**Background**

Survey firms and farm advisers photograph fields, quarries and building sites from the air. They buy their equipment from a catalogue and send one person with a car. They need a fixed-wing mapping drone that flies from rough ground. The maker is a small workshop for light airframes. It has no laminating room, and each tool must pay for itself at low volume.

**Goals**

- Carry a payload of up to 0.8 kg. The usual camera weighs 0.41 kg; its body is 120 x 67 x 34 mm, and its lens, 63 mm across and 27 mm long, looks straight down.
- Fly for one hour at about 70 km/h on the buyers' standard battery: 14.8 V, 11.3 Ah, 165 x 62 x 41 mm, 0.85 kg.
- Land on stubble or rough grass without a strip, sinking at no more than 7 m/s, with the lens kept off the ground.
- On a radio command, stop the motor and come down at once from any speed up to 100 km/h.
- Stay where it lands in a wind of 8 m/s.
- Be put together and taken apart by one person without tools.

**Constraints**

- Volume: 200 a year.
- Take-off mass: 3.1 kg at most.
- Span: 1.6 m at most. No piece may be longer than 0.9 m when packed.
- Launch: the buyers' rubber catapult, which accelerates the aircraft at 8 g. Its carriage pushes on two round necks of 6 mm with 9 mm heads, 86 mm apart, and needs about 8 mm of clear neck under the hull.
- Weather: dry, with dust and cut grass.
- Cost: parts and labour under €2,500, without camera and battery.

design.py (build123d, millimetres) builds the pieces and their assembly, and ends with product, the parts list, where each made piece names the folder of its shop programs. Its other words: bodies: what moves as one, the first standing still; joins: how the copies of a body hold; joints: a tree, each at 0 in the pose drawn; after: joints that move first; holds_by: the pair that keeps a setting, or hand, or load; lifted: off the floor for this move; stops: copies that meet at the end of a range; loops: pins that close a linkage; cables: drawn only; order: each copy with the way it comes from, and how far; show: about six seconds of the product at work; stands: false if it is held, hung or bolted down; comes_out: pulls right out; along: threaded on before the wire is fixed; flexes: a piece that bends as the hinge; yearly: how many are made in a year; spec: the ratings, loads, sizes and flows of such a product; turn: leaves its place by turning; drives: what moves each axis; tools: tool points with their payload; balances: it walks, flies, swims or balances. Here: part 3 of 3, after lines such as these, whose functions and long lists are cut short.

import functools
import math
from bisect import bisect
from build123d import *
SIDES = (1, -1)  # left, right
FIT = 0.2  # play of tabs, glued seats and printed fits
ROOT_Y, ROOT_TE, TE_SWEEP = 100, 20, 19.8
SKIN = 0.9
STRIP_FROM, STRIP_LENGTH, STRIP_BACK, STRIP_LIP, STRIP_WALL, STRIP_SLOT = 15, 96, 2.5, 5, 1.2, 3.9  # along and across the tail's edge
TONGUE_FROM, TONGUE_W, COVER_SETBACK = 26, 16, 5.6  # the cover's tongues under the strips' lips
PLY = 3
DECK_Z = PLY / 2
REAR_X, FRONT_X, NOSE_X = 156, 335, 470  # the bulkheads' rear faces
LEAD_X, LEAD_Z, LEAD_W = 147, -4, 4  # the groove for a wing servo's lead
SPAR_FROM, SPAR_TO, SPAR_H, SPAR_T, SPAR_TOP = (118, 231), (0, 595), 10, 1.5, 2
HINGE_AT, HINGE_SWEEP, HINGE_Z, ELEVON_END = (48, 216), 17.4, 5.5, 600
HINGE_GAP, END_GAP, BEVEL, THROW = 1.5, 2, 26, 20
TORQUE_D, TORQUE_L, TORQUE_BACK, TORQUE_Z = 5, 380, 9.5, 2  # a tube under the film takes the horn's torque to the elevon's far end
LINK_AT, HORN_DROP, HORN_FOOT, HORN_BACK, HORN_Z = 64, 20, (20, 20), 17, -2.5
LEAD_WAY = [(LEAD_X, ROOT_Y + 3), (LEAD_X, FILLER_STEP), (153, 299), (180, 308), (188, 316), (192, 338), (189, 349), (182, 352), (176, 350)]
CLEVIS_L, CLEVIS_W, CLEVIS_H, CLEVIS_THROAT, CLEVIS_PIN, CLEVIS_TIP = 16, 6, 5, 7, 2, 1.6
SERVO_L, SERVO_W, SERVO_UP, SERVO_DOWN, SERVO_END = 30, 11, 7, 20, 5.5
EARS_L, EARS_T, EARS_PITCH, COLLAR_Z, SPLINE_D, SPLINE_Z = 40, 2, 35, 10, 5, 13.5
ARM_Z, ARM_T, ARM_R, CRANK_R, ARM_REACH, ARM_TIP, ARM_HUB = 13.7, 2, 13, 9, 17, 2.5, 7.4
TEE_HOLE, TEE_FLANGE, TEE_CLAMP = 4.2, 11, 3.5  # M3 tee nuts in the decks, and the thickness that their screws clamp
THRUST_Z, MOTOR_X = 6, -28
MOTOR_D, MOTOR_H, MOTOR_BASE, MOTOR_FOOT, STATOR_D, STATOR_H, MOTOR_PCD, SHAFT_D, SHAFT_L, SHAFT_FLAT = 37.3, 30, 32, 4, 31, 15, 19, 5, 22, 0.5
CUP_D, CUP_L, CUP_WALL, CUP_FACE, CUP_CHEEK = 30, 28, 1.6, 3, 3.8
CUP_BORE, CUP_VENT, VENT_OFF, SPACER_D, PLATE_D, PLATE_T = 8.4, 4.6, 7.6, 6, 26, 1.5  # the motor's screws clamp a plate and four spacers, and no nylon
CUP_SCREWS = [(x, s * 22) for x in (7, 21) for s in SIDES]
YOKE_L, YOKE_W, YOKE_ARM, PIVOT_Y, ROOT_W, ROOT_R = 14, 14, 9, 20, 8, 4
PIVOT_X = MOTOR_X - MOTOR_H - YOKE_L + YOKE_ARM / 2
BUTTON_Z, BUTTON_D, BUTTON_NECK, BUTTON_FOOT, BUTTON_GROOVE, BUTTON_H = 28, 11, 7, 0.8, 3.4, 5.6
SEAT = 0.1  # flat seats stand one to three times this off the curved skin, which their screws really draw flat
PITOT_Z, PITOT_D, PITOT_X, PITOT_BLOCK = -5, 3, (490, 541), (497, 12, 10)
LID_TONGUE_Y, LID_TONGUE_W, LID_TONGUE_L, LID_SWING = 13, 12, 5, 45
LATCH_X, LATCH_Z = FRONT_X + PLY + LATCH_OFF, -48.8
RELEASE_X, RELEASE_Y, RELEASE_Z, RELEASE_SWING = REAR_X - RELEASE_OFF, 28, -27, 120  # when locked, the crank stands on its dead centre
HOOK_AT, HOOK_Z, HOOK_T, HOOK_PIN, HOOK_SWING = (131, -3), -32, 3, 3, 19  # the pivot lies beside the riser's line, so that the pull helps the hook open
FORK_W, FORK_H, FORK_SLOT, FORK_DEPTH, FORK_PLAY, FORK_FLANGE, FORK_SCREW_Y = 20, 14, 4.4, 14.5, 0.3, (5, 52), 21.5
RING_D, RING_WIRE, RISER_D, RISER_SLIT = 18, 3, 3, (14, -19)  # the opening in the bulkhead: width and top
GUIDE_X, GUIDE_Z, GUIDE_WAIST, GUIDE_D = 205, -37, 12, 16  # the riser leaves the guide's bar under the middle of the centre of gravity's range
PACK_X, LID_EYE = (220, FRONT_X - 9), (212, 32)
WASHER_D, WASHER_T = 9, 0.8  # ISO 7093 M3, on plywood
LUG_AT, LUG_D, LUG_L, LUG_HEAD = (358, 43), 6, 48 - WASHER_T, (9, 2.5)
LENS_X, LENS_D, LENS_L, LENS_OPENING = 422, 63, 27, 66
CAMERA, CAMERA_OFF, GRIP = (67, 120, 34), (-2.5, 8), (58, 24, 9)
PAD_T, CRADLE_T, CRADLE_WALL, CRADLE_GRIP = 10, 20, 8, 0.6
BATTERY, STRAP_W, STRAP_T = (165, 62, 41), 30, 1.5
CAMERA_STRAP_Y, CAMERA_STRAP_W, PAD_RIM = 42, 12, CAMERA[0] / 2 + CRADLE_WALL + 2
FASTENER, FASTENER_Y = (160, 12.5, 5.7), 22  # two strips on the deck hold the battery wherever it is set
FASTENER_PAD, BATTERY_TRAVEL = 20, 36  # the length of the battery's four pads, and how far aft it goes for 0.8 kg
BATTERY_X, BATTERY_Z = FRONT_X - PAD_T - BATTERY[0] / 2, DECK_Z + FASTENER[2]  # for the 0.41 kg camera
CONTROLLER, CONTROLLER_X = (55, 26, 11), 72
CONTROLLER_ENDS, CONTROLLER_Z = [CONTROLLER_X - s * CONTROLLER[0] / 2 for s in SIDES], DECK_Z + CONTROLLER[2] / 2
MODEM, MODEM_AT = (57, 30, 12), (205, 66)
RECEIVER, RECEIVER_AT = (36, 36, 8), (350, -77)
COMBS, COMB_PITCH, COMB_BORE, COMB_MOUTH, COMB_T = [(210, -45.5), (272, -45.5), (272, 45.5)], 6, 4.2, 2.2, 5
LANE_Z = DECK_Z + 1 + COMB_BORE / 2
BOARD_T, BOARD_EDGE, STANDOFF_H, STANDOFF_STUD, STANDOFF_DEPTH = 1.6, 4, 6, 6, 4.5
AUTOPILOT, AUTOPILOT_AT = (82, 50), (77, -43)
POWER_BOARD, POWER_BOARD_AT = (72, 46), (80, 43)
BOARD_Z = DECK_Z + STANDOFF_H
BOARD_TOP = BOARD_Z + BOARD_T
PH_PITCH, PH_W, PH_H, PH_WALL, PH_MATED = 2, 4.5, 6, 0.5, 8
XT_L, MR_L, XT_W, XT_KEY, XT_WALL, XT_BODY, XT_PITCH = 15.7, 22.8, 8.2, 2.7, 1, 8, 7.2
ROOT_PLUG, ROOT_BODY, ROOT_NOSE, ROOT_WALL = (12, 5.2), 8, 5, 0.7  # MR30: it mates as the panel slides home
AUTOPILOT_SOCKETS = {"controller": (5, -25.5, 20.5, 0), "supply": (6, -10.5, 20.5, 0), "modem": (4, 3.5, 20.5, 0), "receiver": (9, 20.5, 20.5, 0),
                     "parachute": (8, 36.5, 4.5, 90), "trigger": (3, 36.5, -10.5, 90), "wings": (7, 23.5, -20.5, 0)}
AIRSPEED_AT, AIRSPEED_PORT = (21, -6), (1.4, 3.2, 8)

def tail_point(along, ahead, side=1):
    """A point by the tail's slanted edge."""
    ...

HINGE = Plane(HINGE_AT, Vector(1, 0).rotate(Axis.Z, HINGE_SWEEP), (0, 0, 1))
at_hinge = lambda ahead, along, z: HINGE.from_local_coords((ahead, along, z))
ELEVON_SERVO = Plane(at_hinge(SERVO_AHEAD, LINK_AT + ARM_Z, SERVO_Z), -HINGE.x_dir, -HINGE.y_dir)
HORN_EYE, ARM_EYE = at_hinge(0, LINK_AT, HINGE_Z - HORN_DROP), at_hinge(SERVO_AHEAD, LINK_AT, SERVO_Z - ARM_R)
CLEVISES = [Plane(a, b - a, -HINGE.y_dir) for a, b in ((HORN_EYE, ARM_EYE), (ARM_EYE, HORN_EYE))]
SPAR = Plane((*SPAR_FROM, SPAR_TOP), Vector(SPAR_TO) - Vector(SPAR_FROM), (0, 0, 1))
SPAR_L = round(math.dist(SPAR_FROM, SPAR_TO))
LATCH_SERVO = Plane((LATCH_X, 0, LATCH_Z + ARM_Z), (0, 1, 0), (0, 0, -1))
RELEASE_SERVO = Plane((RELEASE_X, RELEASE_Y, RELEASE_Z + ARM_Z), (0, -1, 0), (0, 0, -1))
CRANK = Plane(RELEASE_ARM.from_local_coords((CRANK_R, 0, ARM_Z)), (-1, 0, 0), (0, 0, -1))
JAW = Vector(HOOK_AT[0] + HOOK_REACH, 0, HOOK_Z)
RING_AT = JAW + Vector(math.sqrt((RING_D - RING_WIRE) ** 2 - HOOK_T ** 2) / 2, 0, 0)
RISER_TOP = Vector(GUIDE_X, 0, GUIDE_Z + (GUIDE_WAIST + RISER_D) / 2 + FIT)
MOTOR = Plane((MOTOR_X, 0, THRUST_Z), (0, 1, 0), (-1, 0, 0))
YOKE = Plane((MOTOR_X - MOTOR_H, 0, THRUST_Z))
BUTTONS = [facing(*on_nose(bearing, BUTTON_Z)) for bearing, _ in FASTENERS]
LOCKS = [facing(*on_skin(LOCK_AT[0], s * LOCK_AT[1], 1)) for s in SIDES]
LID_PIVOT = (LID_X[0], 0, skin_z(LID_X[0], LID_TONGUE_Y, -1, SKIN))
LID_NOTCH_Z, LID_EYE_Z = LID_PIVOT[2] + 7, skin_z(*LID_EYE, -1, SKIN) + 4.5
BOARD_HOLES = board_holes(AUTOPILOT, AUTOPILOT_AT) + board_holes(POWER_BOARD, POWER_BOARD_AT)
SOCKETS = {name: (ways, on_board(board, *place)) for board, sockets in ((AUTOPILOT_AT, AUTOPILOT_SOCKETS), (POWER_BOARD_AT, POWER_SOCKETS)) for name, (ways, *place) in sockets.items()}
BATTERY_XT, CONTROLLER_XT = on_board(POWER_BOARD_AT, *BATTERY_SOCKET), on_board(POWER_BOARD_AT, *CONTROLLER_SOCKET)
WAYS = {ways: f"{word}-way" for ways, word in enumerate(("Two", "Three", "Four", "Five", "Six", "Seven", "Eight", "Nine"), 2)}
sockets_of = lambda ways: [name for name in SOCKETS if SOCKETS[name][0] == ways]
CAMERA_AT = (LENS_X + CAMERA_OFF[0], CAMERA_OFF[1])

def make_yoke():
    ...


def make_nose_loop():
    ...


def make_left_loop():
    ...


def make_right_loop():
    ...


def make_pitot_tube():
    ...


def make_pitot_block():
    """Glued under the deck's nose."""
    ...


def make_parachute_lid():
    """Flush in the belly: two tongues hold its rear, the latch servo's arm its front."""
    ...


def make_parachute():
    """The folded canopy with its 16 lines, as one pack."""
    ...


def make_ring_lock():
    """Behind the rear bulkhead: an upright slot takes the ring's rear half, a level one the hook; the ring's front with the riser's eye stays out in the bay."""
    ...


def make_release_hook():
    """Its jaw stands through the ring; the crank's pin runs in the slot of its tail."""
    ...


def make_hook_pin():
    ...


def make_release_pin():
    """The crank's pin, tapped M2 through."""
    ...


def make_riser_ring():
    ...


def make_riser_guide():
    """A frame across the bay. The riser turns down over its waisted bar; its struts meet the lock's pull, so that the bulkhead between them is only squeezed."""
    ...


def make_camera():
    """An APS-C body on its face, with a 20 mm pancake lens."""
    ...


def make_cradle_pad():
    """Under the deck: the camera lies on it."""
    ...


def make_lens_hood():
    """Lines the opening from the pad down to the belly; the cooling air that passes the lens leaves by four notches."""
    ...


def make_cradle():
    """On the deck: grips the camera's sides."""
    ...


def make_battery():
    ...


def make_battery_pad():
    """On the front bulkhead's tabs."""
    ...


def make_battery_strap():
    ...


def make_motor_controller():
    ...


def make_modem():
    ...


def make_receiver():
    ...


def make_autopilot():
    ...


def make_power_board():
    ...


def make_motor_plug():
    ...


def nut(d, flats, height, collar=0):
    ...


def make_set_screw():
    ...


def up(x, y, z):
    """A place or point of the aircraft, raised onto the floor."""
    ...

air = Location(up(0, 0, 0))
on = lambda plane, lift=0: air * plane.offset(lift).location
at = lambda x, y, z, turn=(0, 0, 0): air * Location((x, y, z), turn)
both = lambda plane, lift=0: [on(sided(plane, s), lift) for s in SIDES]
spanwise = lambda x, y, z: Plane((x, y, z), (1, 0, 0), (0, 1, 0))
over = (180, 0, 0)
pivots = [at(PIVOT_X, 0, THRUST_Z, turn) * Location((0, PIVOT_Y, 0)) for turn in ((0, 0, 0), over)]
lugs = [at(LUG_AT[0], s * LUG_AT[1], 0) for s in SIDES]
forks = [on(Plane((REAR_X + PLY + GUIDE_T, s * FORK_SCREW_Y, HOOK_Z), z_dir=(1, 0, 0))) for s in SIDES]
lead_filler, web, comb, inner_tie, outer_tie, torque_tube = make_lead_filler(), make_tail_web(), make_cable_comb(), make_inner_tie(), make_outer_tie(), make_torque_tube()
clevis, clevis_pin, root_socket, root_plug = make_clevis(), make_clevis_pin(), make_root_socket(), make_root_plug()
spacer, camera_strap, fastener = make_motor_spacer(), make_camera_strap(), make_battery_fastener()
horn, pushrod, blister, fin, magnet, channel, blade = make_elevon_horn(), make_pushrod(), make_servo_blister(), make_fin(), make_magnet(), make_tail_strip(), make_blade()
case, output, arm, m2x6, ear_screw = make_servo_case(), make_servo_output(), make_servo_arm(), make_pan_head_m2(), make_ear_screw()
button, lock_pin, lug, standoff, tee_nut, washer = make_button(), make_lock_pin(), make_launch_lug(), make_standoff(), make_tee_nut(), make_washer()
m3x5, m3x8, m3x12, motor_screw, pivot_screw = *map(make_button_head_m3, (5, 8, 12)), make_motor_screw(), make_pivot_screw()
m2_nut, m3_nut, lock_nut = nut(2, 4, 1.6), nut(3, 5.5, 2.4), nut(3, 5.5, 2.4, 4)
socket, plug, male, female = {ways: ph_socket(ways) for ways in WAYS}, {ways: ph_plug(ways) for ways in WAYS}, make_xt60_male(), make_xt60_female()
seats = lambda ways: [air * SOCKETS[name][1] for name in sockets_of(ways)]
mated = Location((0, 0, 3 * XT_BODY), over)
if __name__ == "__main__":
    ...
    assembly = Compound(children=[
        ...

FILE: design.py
        *[at(x, y, DECK_Z + TEE_CLAMP) * washer for x, y in CUP_SCREWS],  # Cup washer
        *[at(x, y, DECK_Z + TEE_CLAMP + WASHER_T) * m3x8 for x, y in CUP_SCREWS],  # Cup screw
        on(YOKE) * make_yoke(),  # Yoke-1
        on(YOKE) * Location((-YOKE_L / 2, 0, SHAFT_D / 2 - SHAFT_FLAT + 5)) * make_set_screw(),  # Set screw-1
        on(MOTOR, MOTOR_H + YOKE_L) * nut(5, 8, 4.7, 6.2),  # Propeller nut-1
        *[p * blade for p in pivots],  # Blade
        *[p * Location((0, 0, YOKE_W / 2)) * pivot_screw for p in pivots],  # Pivot screw
        *[p * Location((0, 0, -YOKE_W / 2), over) * lock_nut for p in pivots],  # Pivot nut
        *[on(p, SEAT) * button for p in BUTTONS],  # Button
        *[on(p, SEAT + BUTTON_H) * m3x12 for p in BUTTONS],  # Button screw
        *[on(p, -SKIN - 2 * SEAT) * Location((0, 0, 0), over) * lock_nut for p in BUTTONS],  # Button nut
        on(BUTTONS[0]) * make_nose_loop(),  # Nose loop-1
        on(BUTTONS[1]) * make_left_loop(),  # Left loop-1
        on(BUTTONS[2]) * make_right_loop(),  # Right loop-1
        *[on(p, -SKIN - 3 * SEAT) * Location((0, 0, 0), over) * lock_pin for p in LOCKS],  # Lock pin
        *[on(p, SEAT) * m3x8 for p in LOCKS],  # Lock screw
        *[p * Location((0, 0, -DECK_Z - WASHER_T - LUG_L)) * lug for p in lugs],  # Launch lug
        *[p * Location((0, 0, z)) * washer for z in (DECK_Z, -DECK_Z - WASHER_T) for p in lugs],  # Lug washer
        *[p * Location((0, 0, DECK_Z + WASHER_T)) * m3x12 for p in lugs],  # Lug screw
        at(PITOT_X[0], 0, PITOT_Z, (0, 90, 0)) * make_pitot_tube(),  # Pitot tube-1
        at(PITOT_BLOCK[0], 0, PITOT_Z) * make_pitot_block(),  # Pitot block-1
        air * make_parachute_lid(),  # Parachute lid-1
        air * make_parachute(),  # Parachute-1
        at(HOOK_AT[0], 0, HOOK_Z) * make_ring_lock(),  # Ring lock-1
        *[p * washer for p in forks],  # Fork washer
        *[p * Location((0, 0, WASHER_T)) * m3x12 for p in forks],  # Fork screw
        at(*HOOK_AT, HOOK_Z - HOOK_T / 2) * make_release_hook(),  # Release hook-1
        at(*HOOK_AT, HOOK_Z - FORK_H / 2) * make_hook_pin(),  # Hook pin-1
        on(CRANK, ARM_T / 2) * make_release_pin(),  # Release pin-1
        on(CRANK, -ARM_T / 2) * Location((0, 0, 0), over) * m2x6,  # Crank screw-1
        at(*RING_AT, (90, 0, 0)) * make_riser_ring(),  # Riser ring-1
        air * make_riser_guide(),  # Riser guide-1
        at(LENS_X, 0, -DECK_Z) * make_camera(),  # Camera-1
        at(LENS_X, 0, -DECK_Z - PAD_T) * make_cradle_pad(),  # Cradle pad-1
        air * make_lens_hood(),  # Lens hood-1
        at(*CAMERA_AT, DECK_Z) * make_cradle(),  # Cradle-1
        *[at(CAMERA_AT[0], s * CAMERA_STRAP_Y, 0) * camera_strap for s in SIDES],  # Camera strap
        *[at(BATTERY_X, s * FASTENER_Y, DECK_Z) * fastener for s in SIDES],  # Battery fastener
        at(BATTERY_X, 0, BATTERY_Z) * make_battery(),  # Battery-1
        at(FRONT_X - PAD_T, 0, DECK_Z) * Plane.YZ.location * make_battery_pad(),  # Battery pad-1
        at(BATTERY_X, 0, (BATTERY_Z + BATTERY[2] - DECK_Z) / 2) * make_battery_strap(),  # Battery strap-1
        at(CONTROLLER_X, 0, DECK_Z) * make_motor_controller(),  # Motor controller-1
        at(*MODEM_AT, DECK_Z) * make_modem(),  # Modem-1
        at(*RECEIVER_AT, DECK_Z) * make_receiver(),  # Satellite receiver-1
        *[at(x, y, DECK_Z) * comb for x, y in COMBS],  # Cable comb
        at(*AUTOPILOT_AT, BOARD_Z) * make_autopilot(),  # Autopilot-1
        at(*POWER_BOARD_AT, BOARD_Z) * make_power_board(),  # Power board-1
        *[at(x, y, DECK_Z) * standoff for x, y in BOARD_HOLES[:4]],  # Damper
        *[at(x, y, DECK_Z) * standoff for x, y in BOARD_HOLES[4:]],  # Standoff
        *[at(x, y, -DECK_Z, over) * m3_nut for x, y in BOARD_HOLES],  # Standoff nut
        *[at(x, y, BOARD_TOP) * m3x5 for x, y in BOARD_HOLES],  # Board screw
        *[p * socket[2] for p in seats(2)],  # Two-way socket
        *[p * socket[3] for p in seats(3)],  # Three-way socket
        *[p * socket[4] for p in seats(4)],  # Four-way socket
        *[p * socket[5] for p in seats(5)],  # Five-way socket
        *[p * socket[6] for p in seats(6)],  # Six-way socket
        *[p * socket[7] for p in seats(7)],  # Seven-way socket
        *[p * socket[8] for p in seats(8)],  # Eight-way socket
        *[p * socket[9] for p in seats(9)],  # Nine-way socket
        *[p * plug[2] for p in seats(2)],  # Two-way plug
        *[p * plug[3] for p in seats(3)],  # Three-way plug
        *[p * plug[4] for p in seats(4)],  # Four-way plug
        *[p * plug[5] for p in seats(5)],  # Five-way plug
        *[p * plug[6] for p in seats(6)],  # Six-way plug
        *[p * plug[7] for p in seats(7)],  # Seven-way plug
        *[p * plug[8] for p in seats(8)],  # Eight-way plug
        *[p * plug[9] for p in seats(9)],  # Nine-way plug
        *[p * root_socket for p in both(spanwise(LEAD_X, ROOT_Y, LEAD_Z))],  # Root socket
        *[p * root_plug for p in both(spanwise(LEAD_X, ROOT_Y, LEAD_Z), FIT)],  # Root plug
        air * BATTERY_XT * male,  # Battery socket-1
        air * BATTERY_XT * mated * female,  # Battery plug-1
        air * CONTROLLER_XT * female,  # Controller socket-1
        air * CONTROLLER_XT * mated * male,  # Controller plug-1
        at(CONTROLLER_ENDS[0], 0, CONTROLLER_Z) * Plane.YZ.location * make_motor_plug(),  # Motor plug-1
    ])


def made(name, material, finish, **more):
    return {name: {"folder": name.lower().replace(" ", "_"), "material": material, "finish": finish, **more}}


def bought(name, sold_as, material, finish, grams, **more):
    return {name: {"bought": sold_as, "material": material, "finish": finish, "grams": grams, **more}}


def thread(d, pitch, z0, z1, male=False, at=(0, 0)):
    return {"male": male, "d": d, "pitch": pitch, "from": [*at, z0], "to": [*at, z1]}


def copies(name, *numbers):
    return [f"{name}-{n}" for n in numbers]

def put(names, way=None, travel=40, **more):
    return {"put": [names] if isinstance(names, str) else names, **({"from": list(way), "travel": travel} if way else {}), **more}


point = lambda v, side=1: up(v.X, side * v.Y, v.Z)
way = lambda v, side=1: [v.X, side * v.Y, v.Z]
ABOVE, BELOW, AHEAD, BEHIND, LEFT, RIGHT = (0, 0, 1), (0, 0, -1), (1, 0, 0), (-1, 0, 0), (0, 1, 0), (0, -1, 0)
WINGS = [("left", "Left", 1, 1), ("right", "Right", 2, -1)]  # body, piece, copy, side
SERVO = "digital servo 30 x 11 x 30, metal gears 250:1, ball race, potentiometer, 0.4 N m at 5 V"
OUTRUNNER = "brushless outrunner motor 3115, 900 KV, 700 W, long shaft 5 with a flat"
SERVO_THROW = math.degrees(math.asin(HORN_DROP * math.sin(math.radians(THROW)) / ARM_R))
STANDOFF_THREADS = [thread(3, 0.5, -0.75, -STANDOFF_STUD, male=True), thread(3, 0.5, STANDOFF_H, STANDOFF_H - STANDOFF_DEPTH)]
FORMERS = ("Rear former", "Middle former", "Front former")
horned = lambda n: [f"Servo output-{n}", f"Servo arm-{n}", f"Arm screw-{n}"]


def wing_steps(body, piece, n, side):
    axis, rod, ends = way(ELEVON_SERVO.z_dir, side), [way(-p.x_dir, side) for p in CLEVISES], (2 * n - 1, 2 * n)
    return [
        {"group": f"{body} servo", "steps": [put([f"Servo case-{n}", f"Servo output-{n}"]), put(f"Servo arm-{n}", axis, 15), put(f"Arm screw-{n}", axis, 15)]},
        {"group": f"{body} fin", "steps": [put(f"Fin-{n}"), put(copies("Fin magnet", *ends), BELOW, 8)]},
        {"group": f"{body} spar", "steps": [put(f"Rod sleeve-{n}"), put(f"Inner tie-{n}", (0, side, 0), 120), put(f"Outer tie-{n}", (0, side, 0)), put(f"Spar-{n}", way(SPAR.x_dir, side), 140)]},
        {"group": f"{body} elevon", "steps": [put(f"{piece} elevon-1"), put(f"Torque tube-{n}", ABOVE), put(f"Elevon horn-{n}", BELOW)]},
        {"group": f"{body} pushrod", "steps": [put(f"Pushrod-{n}"), *[put(f"{name}-{k}", out, 20) for k, out in zip(ends, rod) for name in ("Clevis nut", "Clevis")]]},
        {"group": f"{body} wing", "steps": [
            put(f"{piece} panel-1"), put(f"@{body} spar", BELOW), put(f"Trench filler-{n}", BELOW), put(f"Short rod-{n}", (0, -side, 0), 70),
            put([f"Lock plate-{n}", *copies("Wing magnet", *ends)], ABOVE), put(f"@{body} servo", BELOW), put(f"Root plug-{n}", BELOW), put(f"Lead filler-{n}", BELOW), put(f"Hinge film-{n}", ABOVE),
            put(f"@{body} elevon", BELOW), put(f"@{body} pushrod", BELOW), put(copies("Clevis pin", *ends), axis, 15), put(f"Servo blister-{n}", BELOW)]}]


def cable(d, finish, *corners, radius=None, aside=(0, 0, 0), on="airframe", ends_on=None):
    """Straight runs between the corners, with bends of a little over three diameters; aside sets one core of a flat lead off its middle."""
    corners, aside = [Vector(p) for p in corners], Vector(aside)
    legs = [(b - a).normalized() for a, b in zip(corners, corners[1:])]
    stations = [(corners[0] + aside, legs[0])]
    for corner, before, after in zip(corners[1:], legs, legs[1:]):
        angle = before.get_angle(after)
        reach = (radius or 3.1 * d) * math.tan(math.radians(angle) / 2)
        stations.append((corner - before * reach + aside, before))
        aside = aside.rotate(Axis((0, 0, 0), before.cross(after)), angle)
        stations.append((corner + after * reach + aside, after))
    stations.append((corners[-1] + aside, legs[-1]))
    stations = [now for now, last in zip(stations, [None, *stations]) if last is None or (now[0] - last[0]).dot(now[1]) > 0]
    bodies = [on] * (len(stations) - 1) + [ends_on or on]
    return {"d": d, "finish": finish, "through": [[body, point(p), way(along)] for body, (p, along) in zip(bodies, stations)]}


def flat_lead(across, *corners):
    """Pulse, supply and ground side by side along the corners; at the first they lie that way."""
    return [cable(CORE_D, f"{colour} rubber", *corners, radius=5.5, aside=Vector(across) * CORE_D * k) for k, colour in ((-1, "orange"), (0, "red"), (1, "brown"))]


def servo_branch(name, end, height, *corners):
    """A flat lead from the first (-1) or last (1) three ways of a plug on the autopilot, back along the corners."""
    ways, seat = SOCKETS[name]
    top = seat * Location((end * (ways - 3) * PH_PITCH / 2, 0, PH_MATED))
    return flat_lead(Plane(seat).x_dir, *down_into(top.position, height)[::-1], *corners[::-1])


def down_into(top, height):
    """The last two corners of a lead that comes down onto a plug from that height."""
    return (top.X, top.Y, height), top


def into(name, height):
    return down_into(SOCKETS[name][1].position + Vector(0, 0, PH_MATED), height)


def pole(connector, side):
    return (connector * Location((side * XT_PITCH / 2, 0, 3 * XT_BODY))).position


def wing_lead(side):
    """From the root's plug to the servo. In plug and socket alike the pulse has the front pole, 5 V the middle one and ground the rear one."""
    return flat_lead(BEHIND, *[(x, side * y, LEAD_Z) for x, y in [(LEAD_X, ROOT_Y + FIT + ROOT_NOSE + ROOT_BODY), *LEAD_WAY[1:]]])


def root_lead(side, length):
    return [(LEAD_X, side * (ROOT_Y - ROOT_BODY - out), LEAD_Z) for out in (0, length)]


def riser():
    """From its sewn eye on the ring over the guide's bar to the canopy."""
    wire, eye = RING_AT.X + RING_D / 2, (RING_WIRE + RISER_D + FIT) / 2
    corners = [(wire + 24, eye), (wire - eye, eye), (wire - eye, -eye), (wire + 5, -eye), (wire + 12, 0), (wire + 26, 0)]
    return cable(RISER_D, "white fabric", *[(x, y, HOOK_Z) for x, y in corners], RISER_TOP - Vector(5, 0), (PACK_X[0], 0, RISER_TOP.Z), radius=eye - 0.05, ends_on="lid")


def servo_lead(servo, length):
    return [servo.from_local_coords((SERVO_END - SERVO_L - out, 0, 3 - SERVO_DOWN)) for out in (0, length)]


def phase(y, z, pin):
    """From the windings through a vent of the cup to the motor's plug."""
    y, z = y * VENT_OFF, THRUST_Z + z * VENT_OFF
    return cable(3, "black rubber", (MOTOR_X - MOTOR_FOOT - 0.4, y, z), (MOTOR_X + 8, y, z), (MOTOR_X + CUP_L - 4, pin * XT_PITCH, CONTROLLER_Z), (CONTROLLER_ENDS[0] - XT_BODY, pin * XT_PITCH, CONTROLLER_Z))


def lane(k, *xs):
    """Corners in the k-th notch of the right combs, counted from the battery; -k is its twin on the left."""
    return [(x, -math.copysign(COMBS[-1][1] + (abs(k) - 2.5) * COMB_PITCH, k), LANE_Z) for x in xs]


CORE_D, CAMERA_BACK, LOOP_Z, CROSS_Z = 1.1, CAMERA_AT[0] - CAMERA[0] / 2, 44.5, -9  # leads cross the pod under the cross tube, clear of the battery's travel
LATCH_LEAD = servo_lead(LATCH_SERVO, 5.7)
AIR_PORT = Vector(AUTOPILOT_AT) + Vector(AIRSPEED_AT) + Vector(AIRSPEED_PORT) + Vector(0, 0, BOARD_TOP)
POLES = [(1, "red rubber"), (-1, "black rubber")]

# Rails
#   14.8 V (13.2 to 16.8), 11 A in cruise: battery with its protection, 12 AWG, XT60 (the only switch), shunts on the power board, XT60, 12 AWG, 60 A controller;
#     the controller's limit of 40 A keeps the motor to 672 W on a full battery
#   5 V for the servos, 5 A: the controller's own converter, five-way lead (two cores a pole), autopilot; both elevons and the release, 1.2 A each at the peak, 3.6 A in all
#   5 V for the avionics, 3 A: step-down converter on the power board behind a 3 A fuse, six-way link, autopilot; latch 1.2 A, modem 0.9 A, receiver 0.13 A and the 3.3 V rail, 2.5 A in all;
#     if it fails, diodes feed it from the servos' rail, so that processor, radio and latch have two supplies
#   8 V, 1.5 A: second step-down converter behind a 2 A fuse of its own, two-way lead, camera
#   3.3 V, 0.25 A: regulator on the autopilot, for processor, memory card and sensors
# Drivers and inputs
#   motor: the controller, by three 14 AWG phases and the MR60 plug; it has no encoder, and brakes by shorting the phases; throttle by the five-way lead
#   elevon servos: driver and potentiometer in each case; pulse, 5 V and ground by the seven-way plug, the MR30 at each wing's root and the panel's groove
#   latch and release servos: likewise, by the eight-way plug
#   battery current and voltage: amplifier and divider on the power board, by the six-way link
#   gyro, accelerometer, barometer, airspeed: on the autopilot; the last by a hose from the pitot tube
#   satellite receiver and compass: nine-way plug; modem: four-way plug; shutter and its answer: three-way plug
#   stop: on a command by radio the autopilot brakes the motor and opens the latch; the controller cuts the motor by itself when its signal fails
CABLES = [
    *[cable(3.5, finish, (BATTERY_X - BATTERY[0] / 2, 20 - 3 * s, 40), (146, 20 - 3 * s, 40), (128, 26 - 3 * s, LOOP_Z), *down_into(pole(BATTERY_XT, s), LOOP_Z)) for s, finish in POLES],
    *[cable(3.5, finish, (CONTROLLER_ENDS[1], 4.5 - 3 * s, CONTROLLER_Z), (112, 4.5 - 3 * s, CONTROLLER_Z), (112, 4.5 - 3 * s, LOOP_Z), *down_into(pole(CONTROLLER_XT, s), LOOP_Z)) for s, finish in POLES],
    phase(1, 1, 1), phase(-1, 1, -1), phase(1, -1, 0),
    cable(3, "grey rubber", *into("autopilot", 28.5)[::-1], *into("supply", 28.5)),
    cable(2.6, "black rubber", (CONTROLLER_ENDS[1], -7, CONTROLLER_Z), (109, -7, CONTROLLER_Z), (109, -7, 24), (70, -7, 24), (58, -10, 26), *into("controller", 26)),
    *wing_lead(1), *wing_lead(-1),
    *servo_branch("wings", -1, 31, *root_lead(1, 10), (126, 73, CROSS_Z), (126, -50, CROSS_Z), (142, -65, CROSS_Z), (142, -65, 31)),
    *servo_branch("wings", 1, 25, *root_lead(-1, 14), (147, -76, 12), (128, -63.5, 25)),
    *servo_branch("parachute", -1, 25, *LATCH_LEAD, (LATCH_X, LATCH_LEAD[-1].Y, 11), (334, -42.5, 11), *lane(2, 318, 175), (145, -43.5, 25)),
    *servo_branch("parachute", 1, 25, *servo_lead(RELEASE_SERVO, 14), (RELEASE_X, 66.5, CROSS_Z), (132, 66.5, CROSS_Z), (132, -22, CROSS_Z), (142, -34, CROSS_Z), (142, -34, 25)),
    cable(2.6, "grey rubber", (MODEM_AT[0] - MODEM[0] / 2, MODEM_AT[1], 7.5), (163, MODEM_AT[1], 7.5), (140, 62, 34.5), (70, 54, 34.5), (70, 0, 34.5), *into("modem", 34.5)),
    cable(3, "grey rubber", (RECEIVER_AT[0] - RECEIVER[0] / 2, -68, 5.5), (323, -68, 5.5), (312, -58, 11.5), (299, -41, 11.5), *lane(1, 285, 178), (150, -36, 31), (118, -36, 31), *into("receiver", 31)),
    cable(2.6, "black rubber", (CAMERA_BACK, 28, 26), (368, 28, 26), (354, 42.5, 14), *lane(-2, 338, 185), (152, 44, 26), *into("camera", 26)),
    cable(2.6, "black rubber", (CAMERA_BACK, -28, 26), (368, -28, 26), (354, -48.5, 16), *lane(3, 336, 175), (145, -48.5, 26), *into("trigger", 26)),
    cable(4, "clear", (PITOT_X[0], 0, PITOT_Z), (477, 0, PITOT_Z), (477, -16, PITOT_Z), (475, -30, LANE_Z), (468, -61, LANE_Z), (390, -61, LANE_Z), *lane(4, 374, 165), (138, -57, 36),
          *down_into(AIR_PORT, 36)),  # silicone hose, really pushed 6 over the pitot tube and over the sensor's port
    riser(),
    cable(2, "white fabric", (*LID_EYE, LID_EYE_Z), (PACK_X[0], LID_EYE[1], LID_EYE_Z), on="lid"),  # by this cord the lid draws the canopy out
]
PLUGGED = [(f"{WAYS[ways]} socket-{n}", f"{WAYS[ways]} plug-{n}", "Autopilot-1" if name in AUTOPILOT_SOCKETS else "Power board-1") for ways in WAYS for n, name in enumerate(sockets_of(ways), 1)]
PLUGGED += [(f"{name} socket-1", f"{name} plug-1", "Power board-1") for name in ("Controller", "Battery")]

product = {
    "name": "Fixed-wing mapping drone",
    "yearly": 200,
    "pieces": {
        **made("Belly shell", "PC", "#f2481c plastic"), **made("Top cover", "PC", "white plastic"), **made("Tail strip", "PA12", "black plastic"),
        **{k: v for name in ("Main deck", "Tail deck", "Root rib", "Rear bulkhead", "Front bulkhead", "Nose bulkhead", "Bay wall", "Tail web", "Lock plate") for k, v in made(name, "plywood", "plywood").items()},
        **made("Inner tie", "plywood", "white paint"), **made("Outer tie", "plywood", "white paint"),
        **{k: v for name in ("Left panel", "Right panel", "Left elevon", "Right elevon", "Trench filler", "Lead filler", "Fin") for k, v in made(name, "foam", "white plastic").items()},
        **made("Hinge film", "PET", "white plastic", flexible=True), **made("Elevon horn", "PA12", "white plastic"), **made("Servo blister", "PETG", "white plastic"),
        **made("Pushrod", "stainless steel 304", "stainless steel"), **made("Release hook", "stainless steel 304", "stainless steel"), **made("Release pin", "brass C360", "brass"),
        **{k: v for name in ("Latch hanger", "Release hanger", "Motor cup", "Pitot block", "Cable comb", "Lens hood") for k, v in made(name, "PA12", "black plastic").items()},
        **made("Yoke", "aluminium 7075-T6", "black anodised", threads=[thread(3, 0.5, YOKE_W / 2, SHAFT_D / 2, at=(-YOKE_L / 2, 0))]),
        **made("Ring lock", "aluminium 6061-T6", "black anodised"), **made("Riser guide", "aluminium 6061-T6", "black anodised"), **made("Button", "acetal (POM)", "black plastic"),
        **made("Lock pin", "aluminium 6061-T6", "aluminium"), **made("Launch lug", "aluminium 7075-T6", "aluminium"), **made("Pitot tube", "brass C260", "brass"),
        **made("Parachute lid", "PA12", "#f2481c paint"), **made("Motor plate", "aluminium 5052-H32", "aluminium"),
        **{k: v for name in ("Cradle pad", "Cradle", "Battery pad", *FORMERS) for k, v in made(name, "foam", "dark grey plastic").items()},
        **made("Autopilot", "FR4", "green"), **made("Power board", "FR4", "green"),
        **bought("Cross tube", "carbon tube 12 x 10.2 x 200", "carbon fibre", "black plastic", 10), **bought("Long rod", "carbon tube 10 x 8 x 700", "carbon fibre", "black plastic", 31),
        **bought("Rod sleeve", "carbon tube 12 x 10.2 x 249", "carbon fibre", "black plastic", 12), **bought("Short rod", "carbon rod 6 x 70", "carbon fibre", "black plastic", 3),
        **bought("Spar", f"carbon strip {SPAR_H} x {SPAR_T} x {SPAR_L}, painted white", "carbon fibre", "white paint", 8.9),
        **bought("Torque tube", f"carbon tube 5 x 4 x {TORQUE_L}, wound at 45 degrees", "carbon fibre", "black plastic", 4.1),
        **bought("Clevis", "aluminium clevis M2, 16 long, for a screwed pin", "aluminium", "aluminium", 0.7,
                 threads=[{"male": False, "d": 2, "pitch": 0.4, "from": [CLEVIS_L, 0, 0], "to": [CLEVIS_THROAT, 0, 0]}, thread(CLEVIS_TIP, 0.35, -(ARM_T + FIT) / 2, -CLEVIS_W / 2)]),
        **bought("Clevis pin", "shoulder screw for a clevis, 2 x 6, M1.6 at its tip", "steel", "steel", 0.2, threads=[thread(CLEVIS_TIP, 0.35, -(CLEVIS_W + ARM_T + FIT) / 2, -CLEVIS_W, male=True)]),
        **bought("Servo case", SERVO, "PA6-GF30", "black plastic", 18), **bought("Servo output", SERVO, "steel", "steel", 1.3, threads=[thread(2, 0.4, SPLINE_Z, SPLINE_Z - 6)]),
        **bought("Servo arm", "servo arm 17 mm, 21-tooth spline, holes for 2 mm pins", "PA6-GF30", "white plastic", 0.4),
        **bought("Motor base", OUTRUNNER, "aluminium 7075", "black anodised", 16, threads=[thread(3, 0.5, 0, MOTOR_FOOT, at=tuple(p.position)[:2]) for p in PolarLocations(MOTOR_PCD / 2, 4)]),
        **bought("Motor windings", OUTRUNNER, "copper on silicon steel", "copper", 48),
        **bought("Motor bell", OUTRUNNER, "aluminium and steel", "black anodised", 51, threads=[thread(5, 0.8, MOTOR_H + YOKE_L - 2, MOTOR_H + SHAFT_L, male=True)]),
        **bought("Blade", "folding propeller blade 11 x 7, root 8, pivot 3", "PA6-GF30", "black plastic", 8),
        **{k: v for name in ("Nose loop", "Left loop", "Right loop") for k, v in bought(name, "elastic cord 3 mm, 60 free between its knots, 12 N as fitted", "rubber", "black rubber", 0.8, flexible=True).items()},
        **bought("Parachute", "parachute 2 m2, ripstop nylon, 16 lines, packed", "fabric", "orange fabric", 140),
        **bought("Riser ring", "welded ring 15 x 3", "stainless steel 316", "stainless steel", 3.2),
        **bought("Camera", "camera 24 MP APS-C with 20 mm lens, 8 V", "magnesium and plastic", "black plastic", 410),
        **bought("Battery", "lithium polymer battery 4S 14.8 V 11.3 Ah with protection and thermistor", "lithium polymer", "dark grey plastic", 850),
        **bought("Battery strap", "hook-and-loop strap 30 x 280", "fabric", "black fabric", 7, flexible=True),
        **bought("Camera strap", "hook-and-loop strap 12 x 320", "fabric", "black fabric", 3.2, flexible=True),
        **bought("Battery fastener", f"self-adhesive mushroom fastener 12.5 x 160 with two pads 12.5 x {FASTENER_PAD}, 5.7 thick as mated", "polyolefin on acrylic foam tape", "black plastic", 2.25),
        **bought("Motor spacer", "knurled aluminium compression limiter 6 x 3.2 x 3, plain bore, 6.5 over the knurl", "aluminium", "aluminium", 0.16),
        **bought("Motor controller", "brushless speed controller 60 A, 4S, with brake, current limit set to 40 A and 5 V 5 A converter", "aluminium and FR4", "black anodised", 48),
        **bought("Modem", "radio modem 868 MHz 1 W 5 V with aerial", "aluminium and FR4", "aluminium", 24),
        **bought("Satellite receiver", "dual-band satellite receiver 5 V with compass and patch aerial", "ceramic and FR4", "grey plastic", 26),
        **bought("Tee nut", "pronged tee nut M3 x 3", "steel", "zinc steel", 0.8, threads=[thread(3, 0.5, -1, PLY - FIT)]),
        **bought("Damper", "damped standoff M3 x 6 + 6", "brass and silicone", "black plastic", 0.8, threads=STANDOFF_THREADS),
        **bought("Standoff", "male-female hexagon standoff M3 x 6 + 6, 5.5 across flats, brass", "brass", "brass", 1.4, threads=STANDOFF_THREADS),
        **{k: v for ways, name in WAYS.items() for k, v in {**bought(f"{name} socket", f"JST PH header B{ways}B-PH-K, 2 A", "PA66", "white plastic", 0.05 * ways),
                                                            **bought(f"{name} plug", f"JST PH plug PHR-{ways}, 2 A", "PA66", "white plastic", 0.04 * ways)}.items()},
        **{k: v for name, sold_as in (("Battery socket", "XT60 male connector"), ("Battery plug", "XT60 female connector"), ("Controller socket", "XT60 female connector"),
                                      ("Controller plug", "XT60 male connector"), ("Motor plug", "MR60 three-pole connector"))
           for k, v in bought(name, f"{sold_as}, 60 A", "PA66 and brass", "yellow plastic", 3.5).items()},
        **bought("Root socket", "MR30 three-pole female connector, gold contacts, 15 A", "PA66 and brass", "yellow plastic", 1), **bought("Root plug", "MR30 three-pole male connector, gold contacts, 15 A", "PA66 and brass", "yellow plastic", 1),
        "Wing magnet": {"bought": "MAGNET 5x3"}, "Fin magnet": {"bought": "MAGNET 5x3"}, "Hook pin": {"bought": "ISO2338 3x14"},
        # every machine screw without a lock nut is bought with a nylon locking patch
        "Arm screw": {"bought": "ISO7045 M2x6"}, "Ear screw": {"bought": "TAPPING 2.2x9.5"}, "Motor screw": {"bought": "ISO4762 M3x8"}, "Crank screw": {"bought": "ISO7045 M2x6"},
        "Cup screw": {"bought": "ISO7380 M3x8"}, "Hanger screw": {"bought": "ISO7380 M3x8"}, "Fork screw": {"bought": "ISO7380 M3x12"}, "Lug screw": {"bought": "ISO7380 M3x12"},
        "Lock screw": {"bought": "ISO7380 M3x8", "finish": "blackened steel"}, "Board screw": {"bought": "ISO7380 M3x5"}, "Button screw": {"bought": "ISO7380 M3x12", "finish": "zinc steel"},
        "Set screw": {"bought": "ISO4026 M3x5"}, "Pivot screw": {"bought": "ISO4762 M3x20", "finish": "blackened steel"}, "Pivot nut": {"bought": "ISO10511 M3"}, "Propeller nut": {"bought": "ISO7040 M5"},
        "Button nut": {"bought": "ISO10511 M3"}, "Standoff nut": {"bought": "ISO4032 M3"}, "Clevis nut": {"bought": "ISO4032 M2"},
        **{k: v for name in ("Lug washer", "Fork washer", "Cup washer") for k, v in bought(name, "large or penny washer ISO7093 M3, 9 x 0.8, zinc steel", "mild steel", "zinc steel", 0.35).items()},
    },
    "bodies": {
        "airframe": [],  # cover, panels, long rod, fins, battery and camera come off by hand, and the freed ring leaves with the riser
        "rotor": ["Motor bell-1", "Yoke-1", "Set screw-1", "Propeller nut-1", *copies("Pivot screw", 1, 2), *copies("Pivot nut", 1, 2)],
        **{k: v for body, piece, n, _ in WINGS for k, v in {f"{body} blade": [f"Blade-{n}"], f"{body} arm": horned(n), f"{body} elevon": [f"{piece} elevon-1", f"Elevon horn-{n}", f"Torque tube-{n}"],
                                                            f"{body} pushrod": [f"Pushrod-{n}", *(f"{name}-{k}" for name in ("Clevis", "Clevis pin", "Clevis nut") for k in (2 * n - 1, 2 * n))]}.items()},
        "latch arm": horned(3), "lid": ["Parachute lid-1", "Parachute-1"], "release arm": [*horned(4), "Release pin-1", "Crank screw-1"], "hook": ["Release hook-1"],
    },
    "joins": [
        *[["Main deck-1", other, "glue"] for other in ("Rear bulkhead-1", "Front bulkhead-1", "Nose bulkhead-1", *copies("Bay wall", 1, 2), *copies("Root rib", 1, 2), "Cradle pad-1", "Cradle-1", "Pitot block-1",
                                                       *copies("Cable comb", 1, 2, 3), *copies("Lug washer", 3, 4))],
        *[["Belly shell-1", other, "glue"] for other in ("Rear bulkhead-1", "Front bulkhead-1", "Nose bulkhead-1", *copies("Bay wall", 1, 2), *copies("Root rib", 1, 2), *copies("Tail web", 1, 2), *copies("Tail strip", 1, 2))],
        *[[rib, other, "glue"] for rib in copies("Root rib", 1, 2) for other in ("Tail deck-1", "Cross tube-1")],
        *[["Tail deck-1", other, "glue"] for other in (*copies("Tail web", 1, 2), *copies("Standoff nut", *range(1, 9)))],
        *[["Riser guide-1", other, "glue"] for other in ("Main deck-1", *copies("Bay wall", 1, 2))], ["Hook pin-1", "Ring lock-1", "press"],
        *[[f"{former}-1", "Top cover-1", "glue"] for former in FORMERS],
        ["Pitot tube-1", "Pitot block-1", "glue"], ["Battery pad-1", "Front bulkhead-1", "glue"], ["Lens hood-1", "Cradle pad-1", "glue"],
        ["Tail deck-1", "Motor controller-1", "glue"], ["Main deck-1", "Modem-1", "glue"], ["Main deck-1", "Satellite receiver-1", "glue"],  # by foam tape that peels off
        *[[spacer, "Motor cup-1", "press"] for spacer in copies("Motor spacer", 1, 2, 3, 4)],
        *[[f"Tee nut-{n}", "Tail deck-1" if n <= len(CUP_SCREWS) else "Main deck-1", "press"] for n in range(1, 9)],
        *[[f"Servo arm-{n}", f"Servo output-{n}", "press"] for n in (1, 2, 3, 4)],  # pushed onto the spline and screwed
        *[[f"{piece} panel-1", other, "glue"] for _, piece, n, _ in WINGS
          for other in (*(f"{name}-{n}" for name in ("Rod sleeve", "Short rod", "Spar", "Inner tie", "Outer tie", "Trench filler", "Lock plate", "Servo case", "Servo blister", "Root plug", "Lead filler", "Hinge film")),
                        *copies("Wing magnet", 2 * n - 1, 2 * n))],
        *[[f"{a}-{n}", f"{b}-{n}", "glue"] for n in (1, 2) for a, b in (("Trench filler", "Rod sleeve"), ("Root socket", "Root rib"), *((tie, held) for tie in ("Inner tie", "Outer tie") for held in ("Rod sleeve", "Spar")))],
        *[[f"{piece} elevon-1", f"{name}-{n}", "glue"] for _, piece, n, _ in WINGS for name in ("Elevon horn", "Torque tube", "Hinge film")],
        *[join for k in (1, 2, 3, 4) for join in ([f"Fin magnet-{k}", f"Fin-{(k + 1) // 2}", "glue"], [f"Fin magnet-{k}", f"Wing magnet-{k}", "magnet"])],
        *[[f"{loop} loop-1", other, "tie"] for k, loop in enumerate(("Nose", "Left", "Right"), 1) for other in ("Belly shell-1", f"Button-{k}")],  # knotted in the belly, but only hooked over the button
        # plugs hold by their contacts and friction locks, and pull off by hand
        *[join for socket_, plug_, board in PLUGGED for join in ([socket_, board, "solder"], [plug_, socket_, "press"])], ["Motor plug-1", "Motor controller-1", "press"],
        *[[f"Root plug-{n}", f"Root socket-{n}", "press"] for n in (1, 2)],
        ["Camera-1", "Cradle-1", "press"],
        # the straps are closed by hook and loop
        ["Battery strap-1", "Battery-1", "tie"], ["Battery strap-1", "Main deck-1", "tie"], *[[strap, "Cradle pad-1", "tie"] for strap in copies("Camera strap", 1, 2)],
        *[[strip, other, "glue"] for strip in copies("Battery fastener", 1, 2) for other in ("Main deck-1", "Battery-1")],  # one half sticks to each; they part by hand
        ["Parachute-1", "Parachute lid-1", "rests"],
    ],
    "joints": [
        {"name": "propeller", "type": "hinge", "on": "airframe", "moves": "rotor", "at": point(MOTOR.origin), "axis": AHEAD},
        *[joint for body, _, n, s in WINGS for joint in (
            {"name": f"{body} fold", "type": "hinge", "on": "rotor", "moves": f"{body} blade", "at": up(PIVOT_X, s * PIVOT_Y, THRUST_Z), "axis": [0, 0, s], "range": [0, 90], "holds_by": "load"},  # spin opens it, the air folds it
            {"name": f"{body} servo", "type": "hinge", "on": "airframe", "moves": f"{body} arm", "at": point(ELEVON_SERVO.origin, s), "axis": way(HINGE.y_dir * s, s), "range": [-SERVO_THROW, SERVO_THROW]},
            {"name": f"{body} pushrod", "type": "hinge", "on": f"{body} arm", "moves": f"{body} pushrod", "at": point(ARM_EYE, s), "axis": way(HINGE.y_dir * s, s)},
            {"name": f"{body} elevon", "type": "hinge", "on": "airframe", "moves": f"{body} elevon", "at": point(at_hinge(0, LINK_AT, HINGE_Z), s), "axis": way(HINGE.y_dir * s, s), "flexes": f"Hinge film-{n}"})],
        {"name": "latch", "type": "hinge", "on": "airframe", "moves": "latch arm", "at": point(LATCH_SERVO.origin), "axis": ABOVE, "range": [0, 90]},
        {"name": "lid", "type": "turn-slide", "on": "airframe", "moves": "lid", "at": up(*LID_PIVOT), "axis": [1, 0, -1], "about": LEFT, "range": {"turn": [0, LID_SWING], "slide": [0, 120]},
         "after": {"latch": 90, "lid.turn": LID_SWING}, "comes_out": True, "holds_by": "load", "lifted": True},  # the latch arm holds it shut; once freed, its weight and the air take it
        {"name": "release", "type": "hinge", "on": "airframe", "moves": "release arm", "at": point(RELEASE_SERVO.origin), "axis": BELOW, "range": [0, RELEASE_SWING]},
        {"name": "hook", "type": "hinge", "on": "airframe", "moves": "hook", "at": up(*HOOK_AT, HOOK_Z), "axis": BELOW},
    ],
    "stops": [{"joint": f"{body} fold", "at": end, "between": [f"Blade-{n}", "Yoke-1"]} for body, _, n, _ in WINGS for end in (0, 90)],
    "loops": [*[{"between": [f"{body} pushrod", f"{body} elevon"], "at": point(HORN_EYE, s), "axis": way(HINGE.y_dir, s)} for body, _, _, s in WINGS],
              {"between": ["hook", "release arm"], "type": "slot", "at": up(CRANK.origin.X, CRANK.origin.Y, HOOK_Z), "axis": ABOVE, "along": LEFT}],
    "cables": CABLES,
    "drives": [{"joint": "propeller", "by": ["Motor base-1", "Motor bell-1"], "rated": 0.35, "peak": 0.5, "speed": 72000, "brake": False},
               *[{"joint": joint, "by": [f"Servo case-{n}", f"Servo output-{n}"], "rated": 0.15, "peak": 0.4, "speed": 430, "brake": False}
                 for n, joint in enumerate(("left servo", "right servo", "latch", "release"), 1)]],
    "tools": [{"on": "Cradle pad-1", "at": up(LENS_X, 0, -DECK_Z), "payload_kg": 0.8}],
    "balances": True,
    "stands": False,  # it has no undercarriage: launcher, stand or bag holds it level, and on the ground it lies on belly and fin tips
    "order": [
        *wing_steps(*WINGS[0]), *wing_steps(*WINGS[1]),
        {"group": "tail deck", "steps": [put("Tail deck-1"), put(copies("Tee nut", 1, 2, 3, 4), BELOW), put(copies("Damper", 1, 2, 3, 4) + copies("Standoff", 1, 2, 3, 4), ABOVE),
                                         put(copies("Standoff nut", *range(1, 9)), BELOW), put(copies("Tail web", 1, 2), BELOW)]},
        {"group": "cup", "steps": [put("Motor cup-1"), put(copies("Motor spacer", 1, 2, 3, 4), BEHIND, 10)]},  # all four at once on the pins of a jig, flush with the motor's seat
        {"group": "motor", "steps": [put(["Motor base-1", "Motor windings-1", "Motor bell-1"]), put("@cup", AHEAD),
                                     put("Motor plate-1", AHEAD, 60), put(copies("Motor screw", 1, 2, 3, 4), AHEAD, 60)]},
        {"group": "propeller", "steps": [put("Yoke-1"), put(copies("Blade", 1, 2), BEHIND),
                                         *[step for n, s in ((1, 1), (2, -1)) for step in (put(f"Pivot screw-{n}", (0, 0, s)), put(f"Pivot nut-{n}", (0, 0, -s)))]]},
        *[{"group": name.lower(), "steps": [put(f"{name}-1"), put([socket_ for socket_, _, board in PLUGGED if board == f"{name}-1"], ABOVE)]} for name in ("Autopilot", "Power board")],
        {"group": "parachute", "steps": [put("Parachute lid-1"), put("Parachute-1", ABOVE)]},
        {"group": "cover", "steps": [put("Top cover-1"), put([f"{former}-1" for former in FORMERS], BELOW, 80),
                                     *[step for n, p in enumerate(BUTTONS, 1) for step in (put(f"Button-{n}", p.z_dir), put(f"Button screw-{n}", p.z_dir), put(f"Button nut-{n}", -p.z_dir, 10))],
                                     *[step for n, p in enumerate(LOCKS, 1) for step in (put(f"Lock screw-{n}", p.z_dir), put(f"Lock pin-{n}", -p.z_dir))]]},
        {"group": "bay", "steps": [put("Riser guide-1"), put("Bay wall-1", LEFT), put("Bay wall-2", RIGHT)]},
        {"group": "lock", "steps": [put("Ring lock-1"), put("Riser ring-1", AHEAD),  # at each packing it is pushed in from the bay, while the servo holds the hook open
                                    put("Release hook-1", BEHIND, turn={"at": up(*HOOK_AT, HOOK_Z), "axis": BELOW, "angle": HOOK_SWING}), put("Hook pin-1", ABOVE, 20)]},
        {"group": "crank", "steps": [put("Servo arm-4"), put("Release pin-1", BELOW, 15), put("Crank screw-1", ABOVE, 15)]},
        {"group": "latch", "steps": [put("Latch hanger-1"), put(["Servo case-3", "Servo output-3"], BELOW), put(copies("Ear screw", 1, 2), BELOW)]},
        {"group": "release", "steps": [put("Release hanger-1"), put(["Servo case-4", "Servo output-4"], BELOW), put(copies("Ear screw", 3, 4), BELOW), put("@crank", BELOW), put("Arm screw-4", BELOW)]},
        put("Main deck-1"), put(copies("Tee nut", 5, 6, 7, 8) + copies("Lug washer", 3, 4), BELOW), put("Rear bulkhead-1", BELOW), put("@bay", BELOW, 50), put("@lock", BEHIND),
        put(copies("Fork washer", 1, 2), AHEAD, 20), put(copies("Fork screw", 1, 2), AHEAD, 20), put("@release", ABOVE, 50), put(copies("Hanger screw", 3, 4), ABOVE), put(["Front bulkhead-1", "Nose bulkhead-1"], BELOW),
        put("Root rib-1", LEFT), put("@tail deck", RIGHT), put("Root rib-2", RIGHT), put("Cross tube-1", LEFT, 220), put("Root socket-1", LEFT), put("Root socket-2", RIGHT),
        put(["Cradle pad-1", "Pitot block-1"], BELOW), put("Lens hood-1", BELOW),
        put("Belly shell-1", BELOW, 80), put(copies("Tail strip", 1, 2), BEHIND), put("Pitot tube-1", AHEAD, 60),
        put(copies("Launch lug", 1, 2), BELOW, 60), put(copies("Lug washer", 1, 2), ABOVE), put(copies("Lug screw", 1, 2), ABOVE),
        put("@latch", ABOVE, 70), put(copies("Hanger screw", 1, 2), ABOVE), put("@motor", ABOVE), put(copies("Cup washer", 1, 2, 3, 4), ABOVE), put(copies("Cup screw", 1, 2, 3, 4), ABOVE),
        put(["Motor controller-1", "Modem-1", "Satellite receiver-1", "Cradle-1", "Battery pad-1", *copies("Cable comb", 1, 2, 3)], ABOVE), put("Motor plug-1", path=[[-9, 0, 0], [0, 0, 40]]),
        put("@autopilot", ABOVE), put("@power board", ABOVE), put(copies("Board screw", *range(1, 9)), ABOVE),
        put("@propeller", BEHIND), put("Propeller nut-1", BEHIND), put("Set screw-1", ABOVE),
        put(copies("Battery fastener", 1, 2), ABOVE), put("Battery-1", ABOVE, 60), put("Battery strap-1", in_place="threaded"), put("Camera-1", ABOVE, 80), put(copies("Camera strap", 1, 2), in_place="threaded"),
        put("@parachute", (1, 0, -1), 40, turn={"at": up(*LID_PIVOT), "axis": LEFT, "angle": LID_SWING}),
        put("Servo arm-3", BELOW), put("Arm screw-3", BELOW),  # fitted once; at each packing the arm only turns over the lid
        put("Long rod-1", LEFT, 500), put("@left wing", LEFT, 270), put("@right wing", RIGHT, 270), put("@left fin", BEHIND, 150), put("@right fin", BEHIND, 150),
        put([plug_ for _, plug_, _ in PLUGGED[:-1]], ABOVE), put("Battery plug-1", ABOVE),
        put("@cover", path=[[8, 0, 0], [0, 0, 90]], turn={"at": up(tail_point(TONGUE_FROM + TONGUE_W / 2, 3)[0], 0, STRIP_SLOT - 1), "axis": RIGHT, "angle": 3}),
        put(["Nose loop-1", "Left loop-1", "Right loop-1"], in_place="tied"),
    ],
    "show": [
        {"move": {"propeller": 720, "left servo": 28, "right servo": 28}, "seconds": 1, "steady": True},
        {"move": {"propeller": 1440, "left servo": -28, "right servo": 28}, "seconds": 1, "steady": True},
        {"move": {"propeller": 2160, "left servo": 28, "right servo": -28}, "seconds": 1, "steady": True},
        {"move": {"propeller": 2520, "left servo": 0, "right servo": 0}, "seconds": 0.8},
        {"move": {"left fold": 85, "right fold": 85, "latch": 90}, "seconds": 0.8},
        {"move": {"lid.turn": LID_SWING}, "seconds": 0.6},
        {"move": {"lid.slide": 40}, "seconds": 0.4},
        {"move": {"release": RELEASE_SWING}, "seconds": 0.6},
    ],
    "spec": {"grams": 3100, "size": [None, 1380, None], "volts": 14.8, "watts": 160, "run_hours": 1,
             "work": [*[{"drive": f"{body} servo", "by": "motor", "out": f"{body} elevon", "travel": 2 * THROW - 1, "newtons": 150, "rated": 400} for body, *_ in WINGS],
                      {"drive": "release", "by": "motor", "out": "hook", "travel": HOOK_SWING - 0.5, "newtons": 350, "rated": 400}],
             "loads": [{"on": "Release hook-1", "newtons": 370, "way": AHEAD, "at": point(JAW)}, {"on": "Riser guide-1", "newtons": 520, "way": [-1, 0, -1], "at": up(GUIDE_X, 0, GUIDE_Z + GUIDE_WAIST / 2)},
                       *[{"on": lug, "newtons": 125, "way": AHEAD} for lug in copies("Launch lug", 1, 2)]]},
}
